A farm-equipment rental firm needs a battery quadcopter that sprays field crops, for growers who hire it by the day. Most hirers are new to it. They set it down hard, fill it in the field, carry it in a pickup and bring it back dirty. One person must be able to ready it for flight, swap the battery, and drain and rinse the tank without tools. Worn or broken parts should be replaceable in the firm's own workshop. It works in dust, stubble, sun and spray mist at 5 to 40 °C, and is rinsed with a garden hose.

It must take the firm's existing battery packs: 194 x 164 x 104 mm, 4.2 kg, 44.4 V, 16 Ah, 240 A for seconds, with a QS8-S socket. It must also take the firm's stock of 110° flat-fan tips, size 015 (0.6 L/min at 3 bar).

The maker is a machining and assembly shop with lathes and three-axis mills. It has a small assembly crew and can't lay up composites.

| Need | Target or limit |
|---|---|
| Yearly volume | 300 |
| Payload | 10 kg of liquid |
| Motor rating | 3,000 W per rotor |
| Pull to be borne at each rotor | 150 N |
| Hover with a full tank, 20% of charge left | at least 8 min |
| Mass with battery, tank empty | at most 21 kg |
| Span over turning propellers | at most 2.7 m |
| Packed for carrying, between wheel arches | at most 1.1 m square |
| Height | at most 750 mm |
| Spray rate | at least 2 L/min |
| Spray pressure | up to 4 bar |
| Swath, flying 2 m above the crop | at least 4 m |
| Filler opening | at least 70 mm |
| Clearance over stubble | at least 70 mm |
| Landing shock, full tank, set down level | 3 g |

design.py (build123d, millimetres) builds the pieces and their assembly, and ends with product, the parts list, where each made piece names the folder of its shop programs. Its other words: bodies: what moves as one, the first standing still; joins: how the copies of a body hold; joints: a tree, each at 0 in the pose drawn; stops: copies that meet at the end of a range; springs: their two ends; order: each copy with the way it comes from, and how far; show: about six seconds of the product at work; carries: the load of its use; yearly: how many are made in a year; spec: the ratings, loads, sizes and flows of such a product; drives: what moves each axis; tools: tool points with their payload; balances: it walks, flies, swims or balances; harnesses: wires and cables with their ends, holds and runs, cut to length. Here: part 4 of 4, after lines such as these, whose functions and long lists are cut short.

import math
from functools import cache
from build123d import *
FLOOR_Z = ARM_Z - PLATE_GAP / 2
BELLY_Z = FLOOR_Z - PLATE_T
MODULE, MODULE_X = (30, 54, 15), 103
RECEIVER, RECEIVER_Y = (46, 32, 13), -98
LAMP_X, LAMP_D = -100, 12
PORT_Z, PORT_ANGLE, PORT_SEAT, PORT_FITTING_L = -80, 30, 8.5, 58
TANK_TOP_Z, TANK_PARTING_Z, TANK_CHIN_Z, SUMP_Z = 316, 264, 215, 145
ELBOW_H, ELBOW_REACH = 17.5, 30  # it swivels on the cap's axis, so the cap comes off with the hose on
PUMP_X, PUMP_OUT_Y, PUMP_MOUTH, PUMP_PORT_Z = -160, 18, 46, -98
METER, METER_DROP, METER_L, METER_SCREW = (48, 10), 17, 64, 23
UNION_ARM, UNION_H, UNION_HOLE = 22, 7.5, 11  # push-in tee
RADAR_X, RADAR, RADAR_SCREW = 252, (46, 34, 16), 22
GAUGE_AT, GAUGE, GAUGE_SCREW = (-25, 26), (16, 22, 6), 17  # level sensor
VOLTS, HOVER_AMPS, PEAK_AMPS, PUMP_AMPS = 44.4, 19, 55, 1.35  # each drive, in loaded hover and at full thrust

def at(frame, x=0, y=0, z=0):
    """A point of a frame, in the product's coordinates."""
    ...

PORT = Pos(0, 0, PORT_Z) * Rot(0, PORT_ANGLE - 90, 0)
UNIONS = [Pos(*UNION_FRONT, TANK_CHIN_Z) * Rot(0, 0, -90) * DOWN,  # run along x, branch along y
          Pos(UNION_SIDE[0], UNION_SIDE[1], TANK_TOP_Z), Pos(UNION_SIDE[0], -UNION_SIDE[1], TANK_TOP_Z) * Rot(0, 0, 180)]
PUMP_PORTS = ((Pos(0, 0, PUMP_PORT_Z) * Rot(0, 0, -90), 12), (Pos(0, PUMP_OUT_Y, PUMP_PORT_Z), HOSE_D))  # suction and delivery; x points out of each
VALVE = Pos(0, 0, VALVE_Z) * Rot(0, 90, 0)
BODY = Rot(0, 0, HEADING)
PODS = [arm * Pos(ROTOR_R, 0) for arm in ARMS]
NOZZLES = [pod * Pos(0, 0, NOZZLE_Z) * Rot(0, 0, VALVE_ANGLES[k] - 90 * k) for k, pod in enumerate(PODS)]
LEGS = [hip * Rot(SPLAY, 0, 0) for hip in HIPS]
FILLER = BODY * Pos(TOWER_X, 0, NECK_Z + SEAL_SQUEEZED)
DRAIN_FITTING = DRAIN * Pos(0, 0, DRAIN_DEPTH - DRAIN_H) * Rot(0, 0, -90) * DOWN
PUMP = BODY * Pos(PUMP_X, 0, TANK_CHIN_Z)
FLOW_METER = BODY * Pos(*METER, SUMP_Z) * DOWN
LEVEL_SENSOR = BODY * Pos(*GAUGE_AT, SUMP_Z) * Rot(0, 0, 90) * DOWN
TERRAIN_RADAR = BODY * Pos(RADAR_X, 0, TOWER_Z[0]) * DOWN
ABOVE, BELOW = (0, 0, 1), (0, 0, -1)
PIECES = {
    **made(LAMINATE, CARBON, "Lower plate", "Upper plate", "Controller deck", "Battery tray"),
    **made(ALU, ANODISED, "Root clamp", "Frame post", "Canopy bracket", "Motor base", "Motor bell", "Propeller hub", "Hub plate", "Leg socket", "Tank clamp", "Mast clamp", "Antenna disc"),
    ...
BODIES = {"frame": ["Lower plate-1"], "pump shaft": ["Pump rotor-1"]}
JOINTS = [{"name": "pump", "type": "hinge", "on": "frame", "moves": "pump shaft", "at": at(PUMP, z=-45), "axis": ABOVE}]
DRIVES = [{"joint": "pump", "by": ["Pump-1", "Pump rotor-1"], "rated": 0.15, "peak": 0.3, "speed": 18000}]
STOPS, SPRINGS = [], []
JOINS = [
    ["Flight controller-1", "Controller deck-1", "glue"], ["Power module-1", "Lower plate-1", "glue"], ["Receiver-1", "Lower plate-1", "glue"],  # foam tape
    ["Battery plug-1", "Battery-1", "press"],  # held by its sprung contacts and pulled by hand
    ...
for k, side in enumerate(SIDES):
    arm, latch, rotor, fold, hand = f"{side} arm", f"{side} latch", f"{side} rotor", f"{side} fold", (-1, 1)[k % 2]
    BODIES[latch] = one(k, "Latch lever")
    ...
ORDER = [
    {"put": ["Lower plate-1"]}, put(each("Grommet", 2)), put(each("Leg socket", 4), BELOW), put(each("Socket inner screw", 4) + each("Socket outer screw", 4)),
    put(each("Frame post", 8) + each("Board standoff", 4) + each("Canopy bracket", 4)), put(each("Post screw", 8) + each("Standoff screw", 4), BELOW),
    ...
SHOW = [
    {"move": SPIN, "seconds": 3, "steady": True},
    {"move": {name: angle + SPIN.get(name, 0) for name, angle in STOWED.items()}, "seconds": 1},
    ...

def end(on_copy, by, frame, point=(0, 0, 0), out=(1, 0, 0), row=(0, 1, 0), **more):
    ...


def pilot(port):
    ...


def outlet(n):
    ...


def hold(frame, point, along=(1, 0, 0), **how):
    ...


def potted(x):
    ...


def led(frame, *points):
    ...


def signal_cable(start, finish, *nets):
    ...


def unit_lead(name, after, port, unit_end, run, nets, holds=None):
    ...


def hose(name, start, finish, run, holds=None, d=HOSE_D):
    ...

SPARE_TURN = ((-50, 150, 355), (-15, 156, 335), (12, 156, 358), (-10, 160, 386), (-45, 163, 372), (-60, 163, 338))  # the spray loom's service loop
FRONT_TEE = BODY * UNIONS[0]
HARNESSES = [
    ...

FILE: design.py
    {"name": "Module output", "after": "Flight controller-1",
     "ends": {"pilot": pilot("power"), "module": end("Power module-1", "lead", BODY, (MODULE_X - MODULE[0] / 2, -4, FLOOR_Z + 8), (-1, 0, 0), pitch=1.25)},
     "runs": [["pilot", 65, "module"]],
     "wires": [[net, f"pilot.{n + 1}", f"module.{n + 1}", f"AWG26 silicone {colour}", 0.6] for n, (net, colour) in enumerate((("+5V", "red"), ("+5V", "red"), ("VSENSE", "white"), ("GND", "black"), ("GND", "black")))]},
    unit_lead("Receiver lead", "Flight controller-1", "radio", end("Receiver-1", "lead", BODY, (12, RECEIVER_Y + RECEIVER[1] / 2, FLOOR_Z + 8), (0, 1, 0), (1, 0, 0)), [70], ("TX", "RX")),
    unit_lead("Lamp lead", "Flight controller-1", "lamp", end("Status lamp-1", "lead", BODY, (LAMP_X, 0, BELLY_Z + 10), ABOVE), [85], ("SCL", "SDA")),
    unit_lead("Radar lead", "Tank screw-1", "radar", end("Terrain radar-1", "lead", TERRAIN_RADAR, (-RADAR[0] / 2, 0, 9), (-1, 0, 0)),
              [102, *led(BODY, (14, 70, 524), (10, 95, 503)), "grommet", 106, *led(BODY, (14, 99, 468), (50, 104, 448)), "hip", 111, "knee", 208, *led(BODY, (106, 166, 272), (135, 146, 220), (165, 115, 207)), "chin", 110], ("TX", "RX"),
              {**{name: hold(LEGS[0], (0, -11.7, -drop), BELOW, tie="Leg-1") for name, drop in (("hip", 65), ("knee", 175))},
               "grommet": potted(10.2), "chin": hold(BODY, (176, 80, TANK_CHIN_Z - 1.7), (0, -1, 0), by="tape", on="Tank-1")}),
    {"name": "Spray loom", "after": "Tank screw-1",
     "ends": {"board": outlet(6), "speed": pilot("pump"), "flow": pilot("flow"), "level": pilot("level"),
              "pump": end("Pump-1", "lead", PUMP, (0, 26, -25), (0, 1, 0), (1, 0, 0), pitch=2.2), "meter": end("Flow meter-1", "lead", FLOW_METER, (0, -17, METER_DROP + 4), (0, -1, 0), (1, 0, 0)),
              "gauge": end("Level sensor-1", "lead", LEVEL_SENSOR, (GAUGE[0] / 2, 0, 3))},
     "holds": {"floor": hold(BODY, (-8, 97, FLOOR_Z + 18), BELOW), "grommet": potted(-8.3), "split": hold(BODY, (-70, 120, 170), (0, -1, 0)),
               **{name: hold(LEGS[1], (14, 0, -drop), BELOW, tie="Leg-2") for name, drop in (("hip", 85), ("knee", 190))}},
     "runs": [["board", 65, "floor"], *[[plug, 80, "floor"] for plug in ("speed", "flow", "level")],
              {"via": ["floor", 20, "grommet", 148, *led(BODY, (-10, 100, 470), (-50, 135, 448)), "hip", 290, *led(BODY, *SPARE_TURN), "knee", 175, at(BODY, -56, 178, 220), "split"], "cover": "braid"},
              *[["split", length, unit_end] for unit_end, length in (("pump", 155), ("meter", 172), ("gauge", 112))]],
     "wires": [["GND", "board.1", "pump.1", "AWG20 silicone black", PUMP_AMPS], ["VPUMP", "board.2", "pump.2", "AWG20 silicone red", PUMP_AMPS],
               ["PWM5", "speed.1", "pump.3", "AWG26 silicone white", 0.01], ["SGND", "speed.3", "pump.4", "AWG26 silicone black", 0.01]],
     "cables": [signal_cable("flow", "meter", "PULSE"), signal_cable("level", "gauge", "LEVEL")]},
    hose("Suction hose", end("Outlet fitting-1", "fitting", DRAIN_FITTING, (ELBOW_REACH, 0, ELBOW_H)), end("Pump-1", "fitting", PUMP * PUMP_PORTS[0][0], (PUMP_MOUTH, 0, 0)),
         [235, at(BODY, -95, -125, 106)], d=12),  # its bow gives the travel to push both ends home and to lower the cap
    hose("Pump hose", end("Pump-1", "fitting", PUMP * PUMP_PORTS[1][0], (PUMP_MOUTH, 0, 0)), end("Flow meter-1", "fitting", FLOW_METER, (-METER_L / 2, 0, METER_DROP), (-1, 0, 0)), [137, at(BODY, -45, 32, 122)]),
    hose("Meter hose", end("Flow meter-1", "fitting", FLOW_METER, (METER_L / 2, 0, METER_DROP)), end("Hose tee-1", "fitting", FRONT_TEE, (0, UNION_ARM, UNION_H), (0, 1, 0), ABOVE), [140]),
    *[hose(f"Hose {name}", end("Hose tee-1", "fitting", FRONT_TEE, (-j * UNION_ARM, 0, UNION_H), (-j, 0, 0)),
           end(f"Hose tee-{n + 1}", "fitting", BODY * UNIONS[n], (0, UNION_ARM, UNION_H), (0, 1, 0), ABOVE), [270 - METER[1] * j, *led(BODY, (166, 112 * j, 204), (148, 152 * j, 245), (128, 154 * j, 300))])
      for n, name, j in ((1, "port", 1), (2, "starboard", -1))]]
product = {
    "name": "Crop-spraying quadcopter",
    "yearly": 300,
    "pieces": PIECES,
    "bodies": BODIES,
    "joins": JOINS,
    "joints": JOINTS,
    "stops": STOPS,
    "springs": SPRINGS,
    "drives": DRIVES,
    "tools": [{"on": "Tank-1", "at": (0, 0, TANK_CHIN_Z), "payload_kg": 10}],
    "harnesses": HARNESSES,
    "balances": True,
    "order": ORDER,
    "show": SHOW,
    "carries": [{"on": ["Tank-1"], "newtons": 100}],
    "spec": {
        "grams": 16200,
        "volts": 44.4,
        "watts": 3000,
        "loads": [{"on": f"Motor base-{k + 1}", "newtons": 150, "way": ABOVE} for k in range(4)],
        "flows": [  # the hoses join these stretches; pressure lifts each nozzle's diaphragm off its seat
            {"of": "water", "bar": 0, "in": at(FILLER, z=-10), "out": at(DRAIN_FITTING, ELBOW_REACH - 2, 0, ELBOW_H), "bore": 4},
            {"of": "water", "bar": 4, "in": at(PODS[0] * PORT, z=PORT_SEAT + PORT_FITTING_L - 2), "out": at(NOZZLES[0] * VALVE, 0, 5.8, 17), "bore": 2}],
    },
}
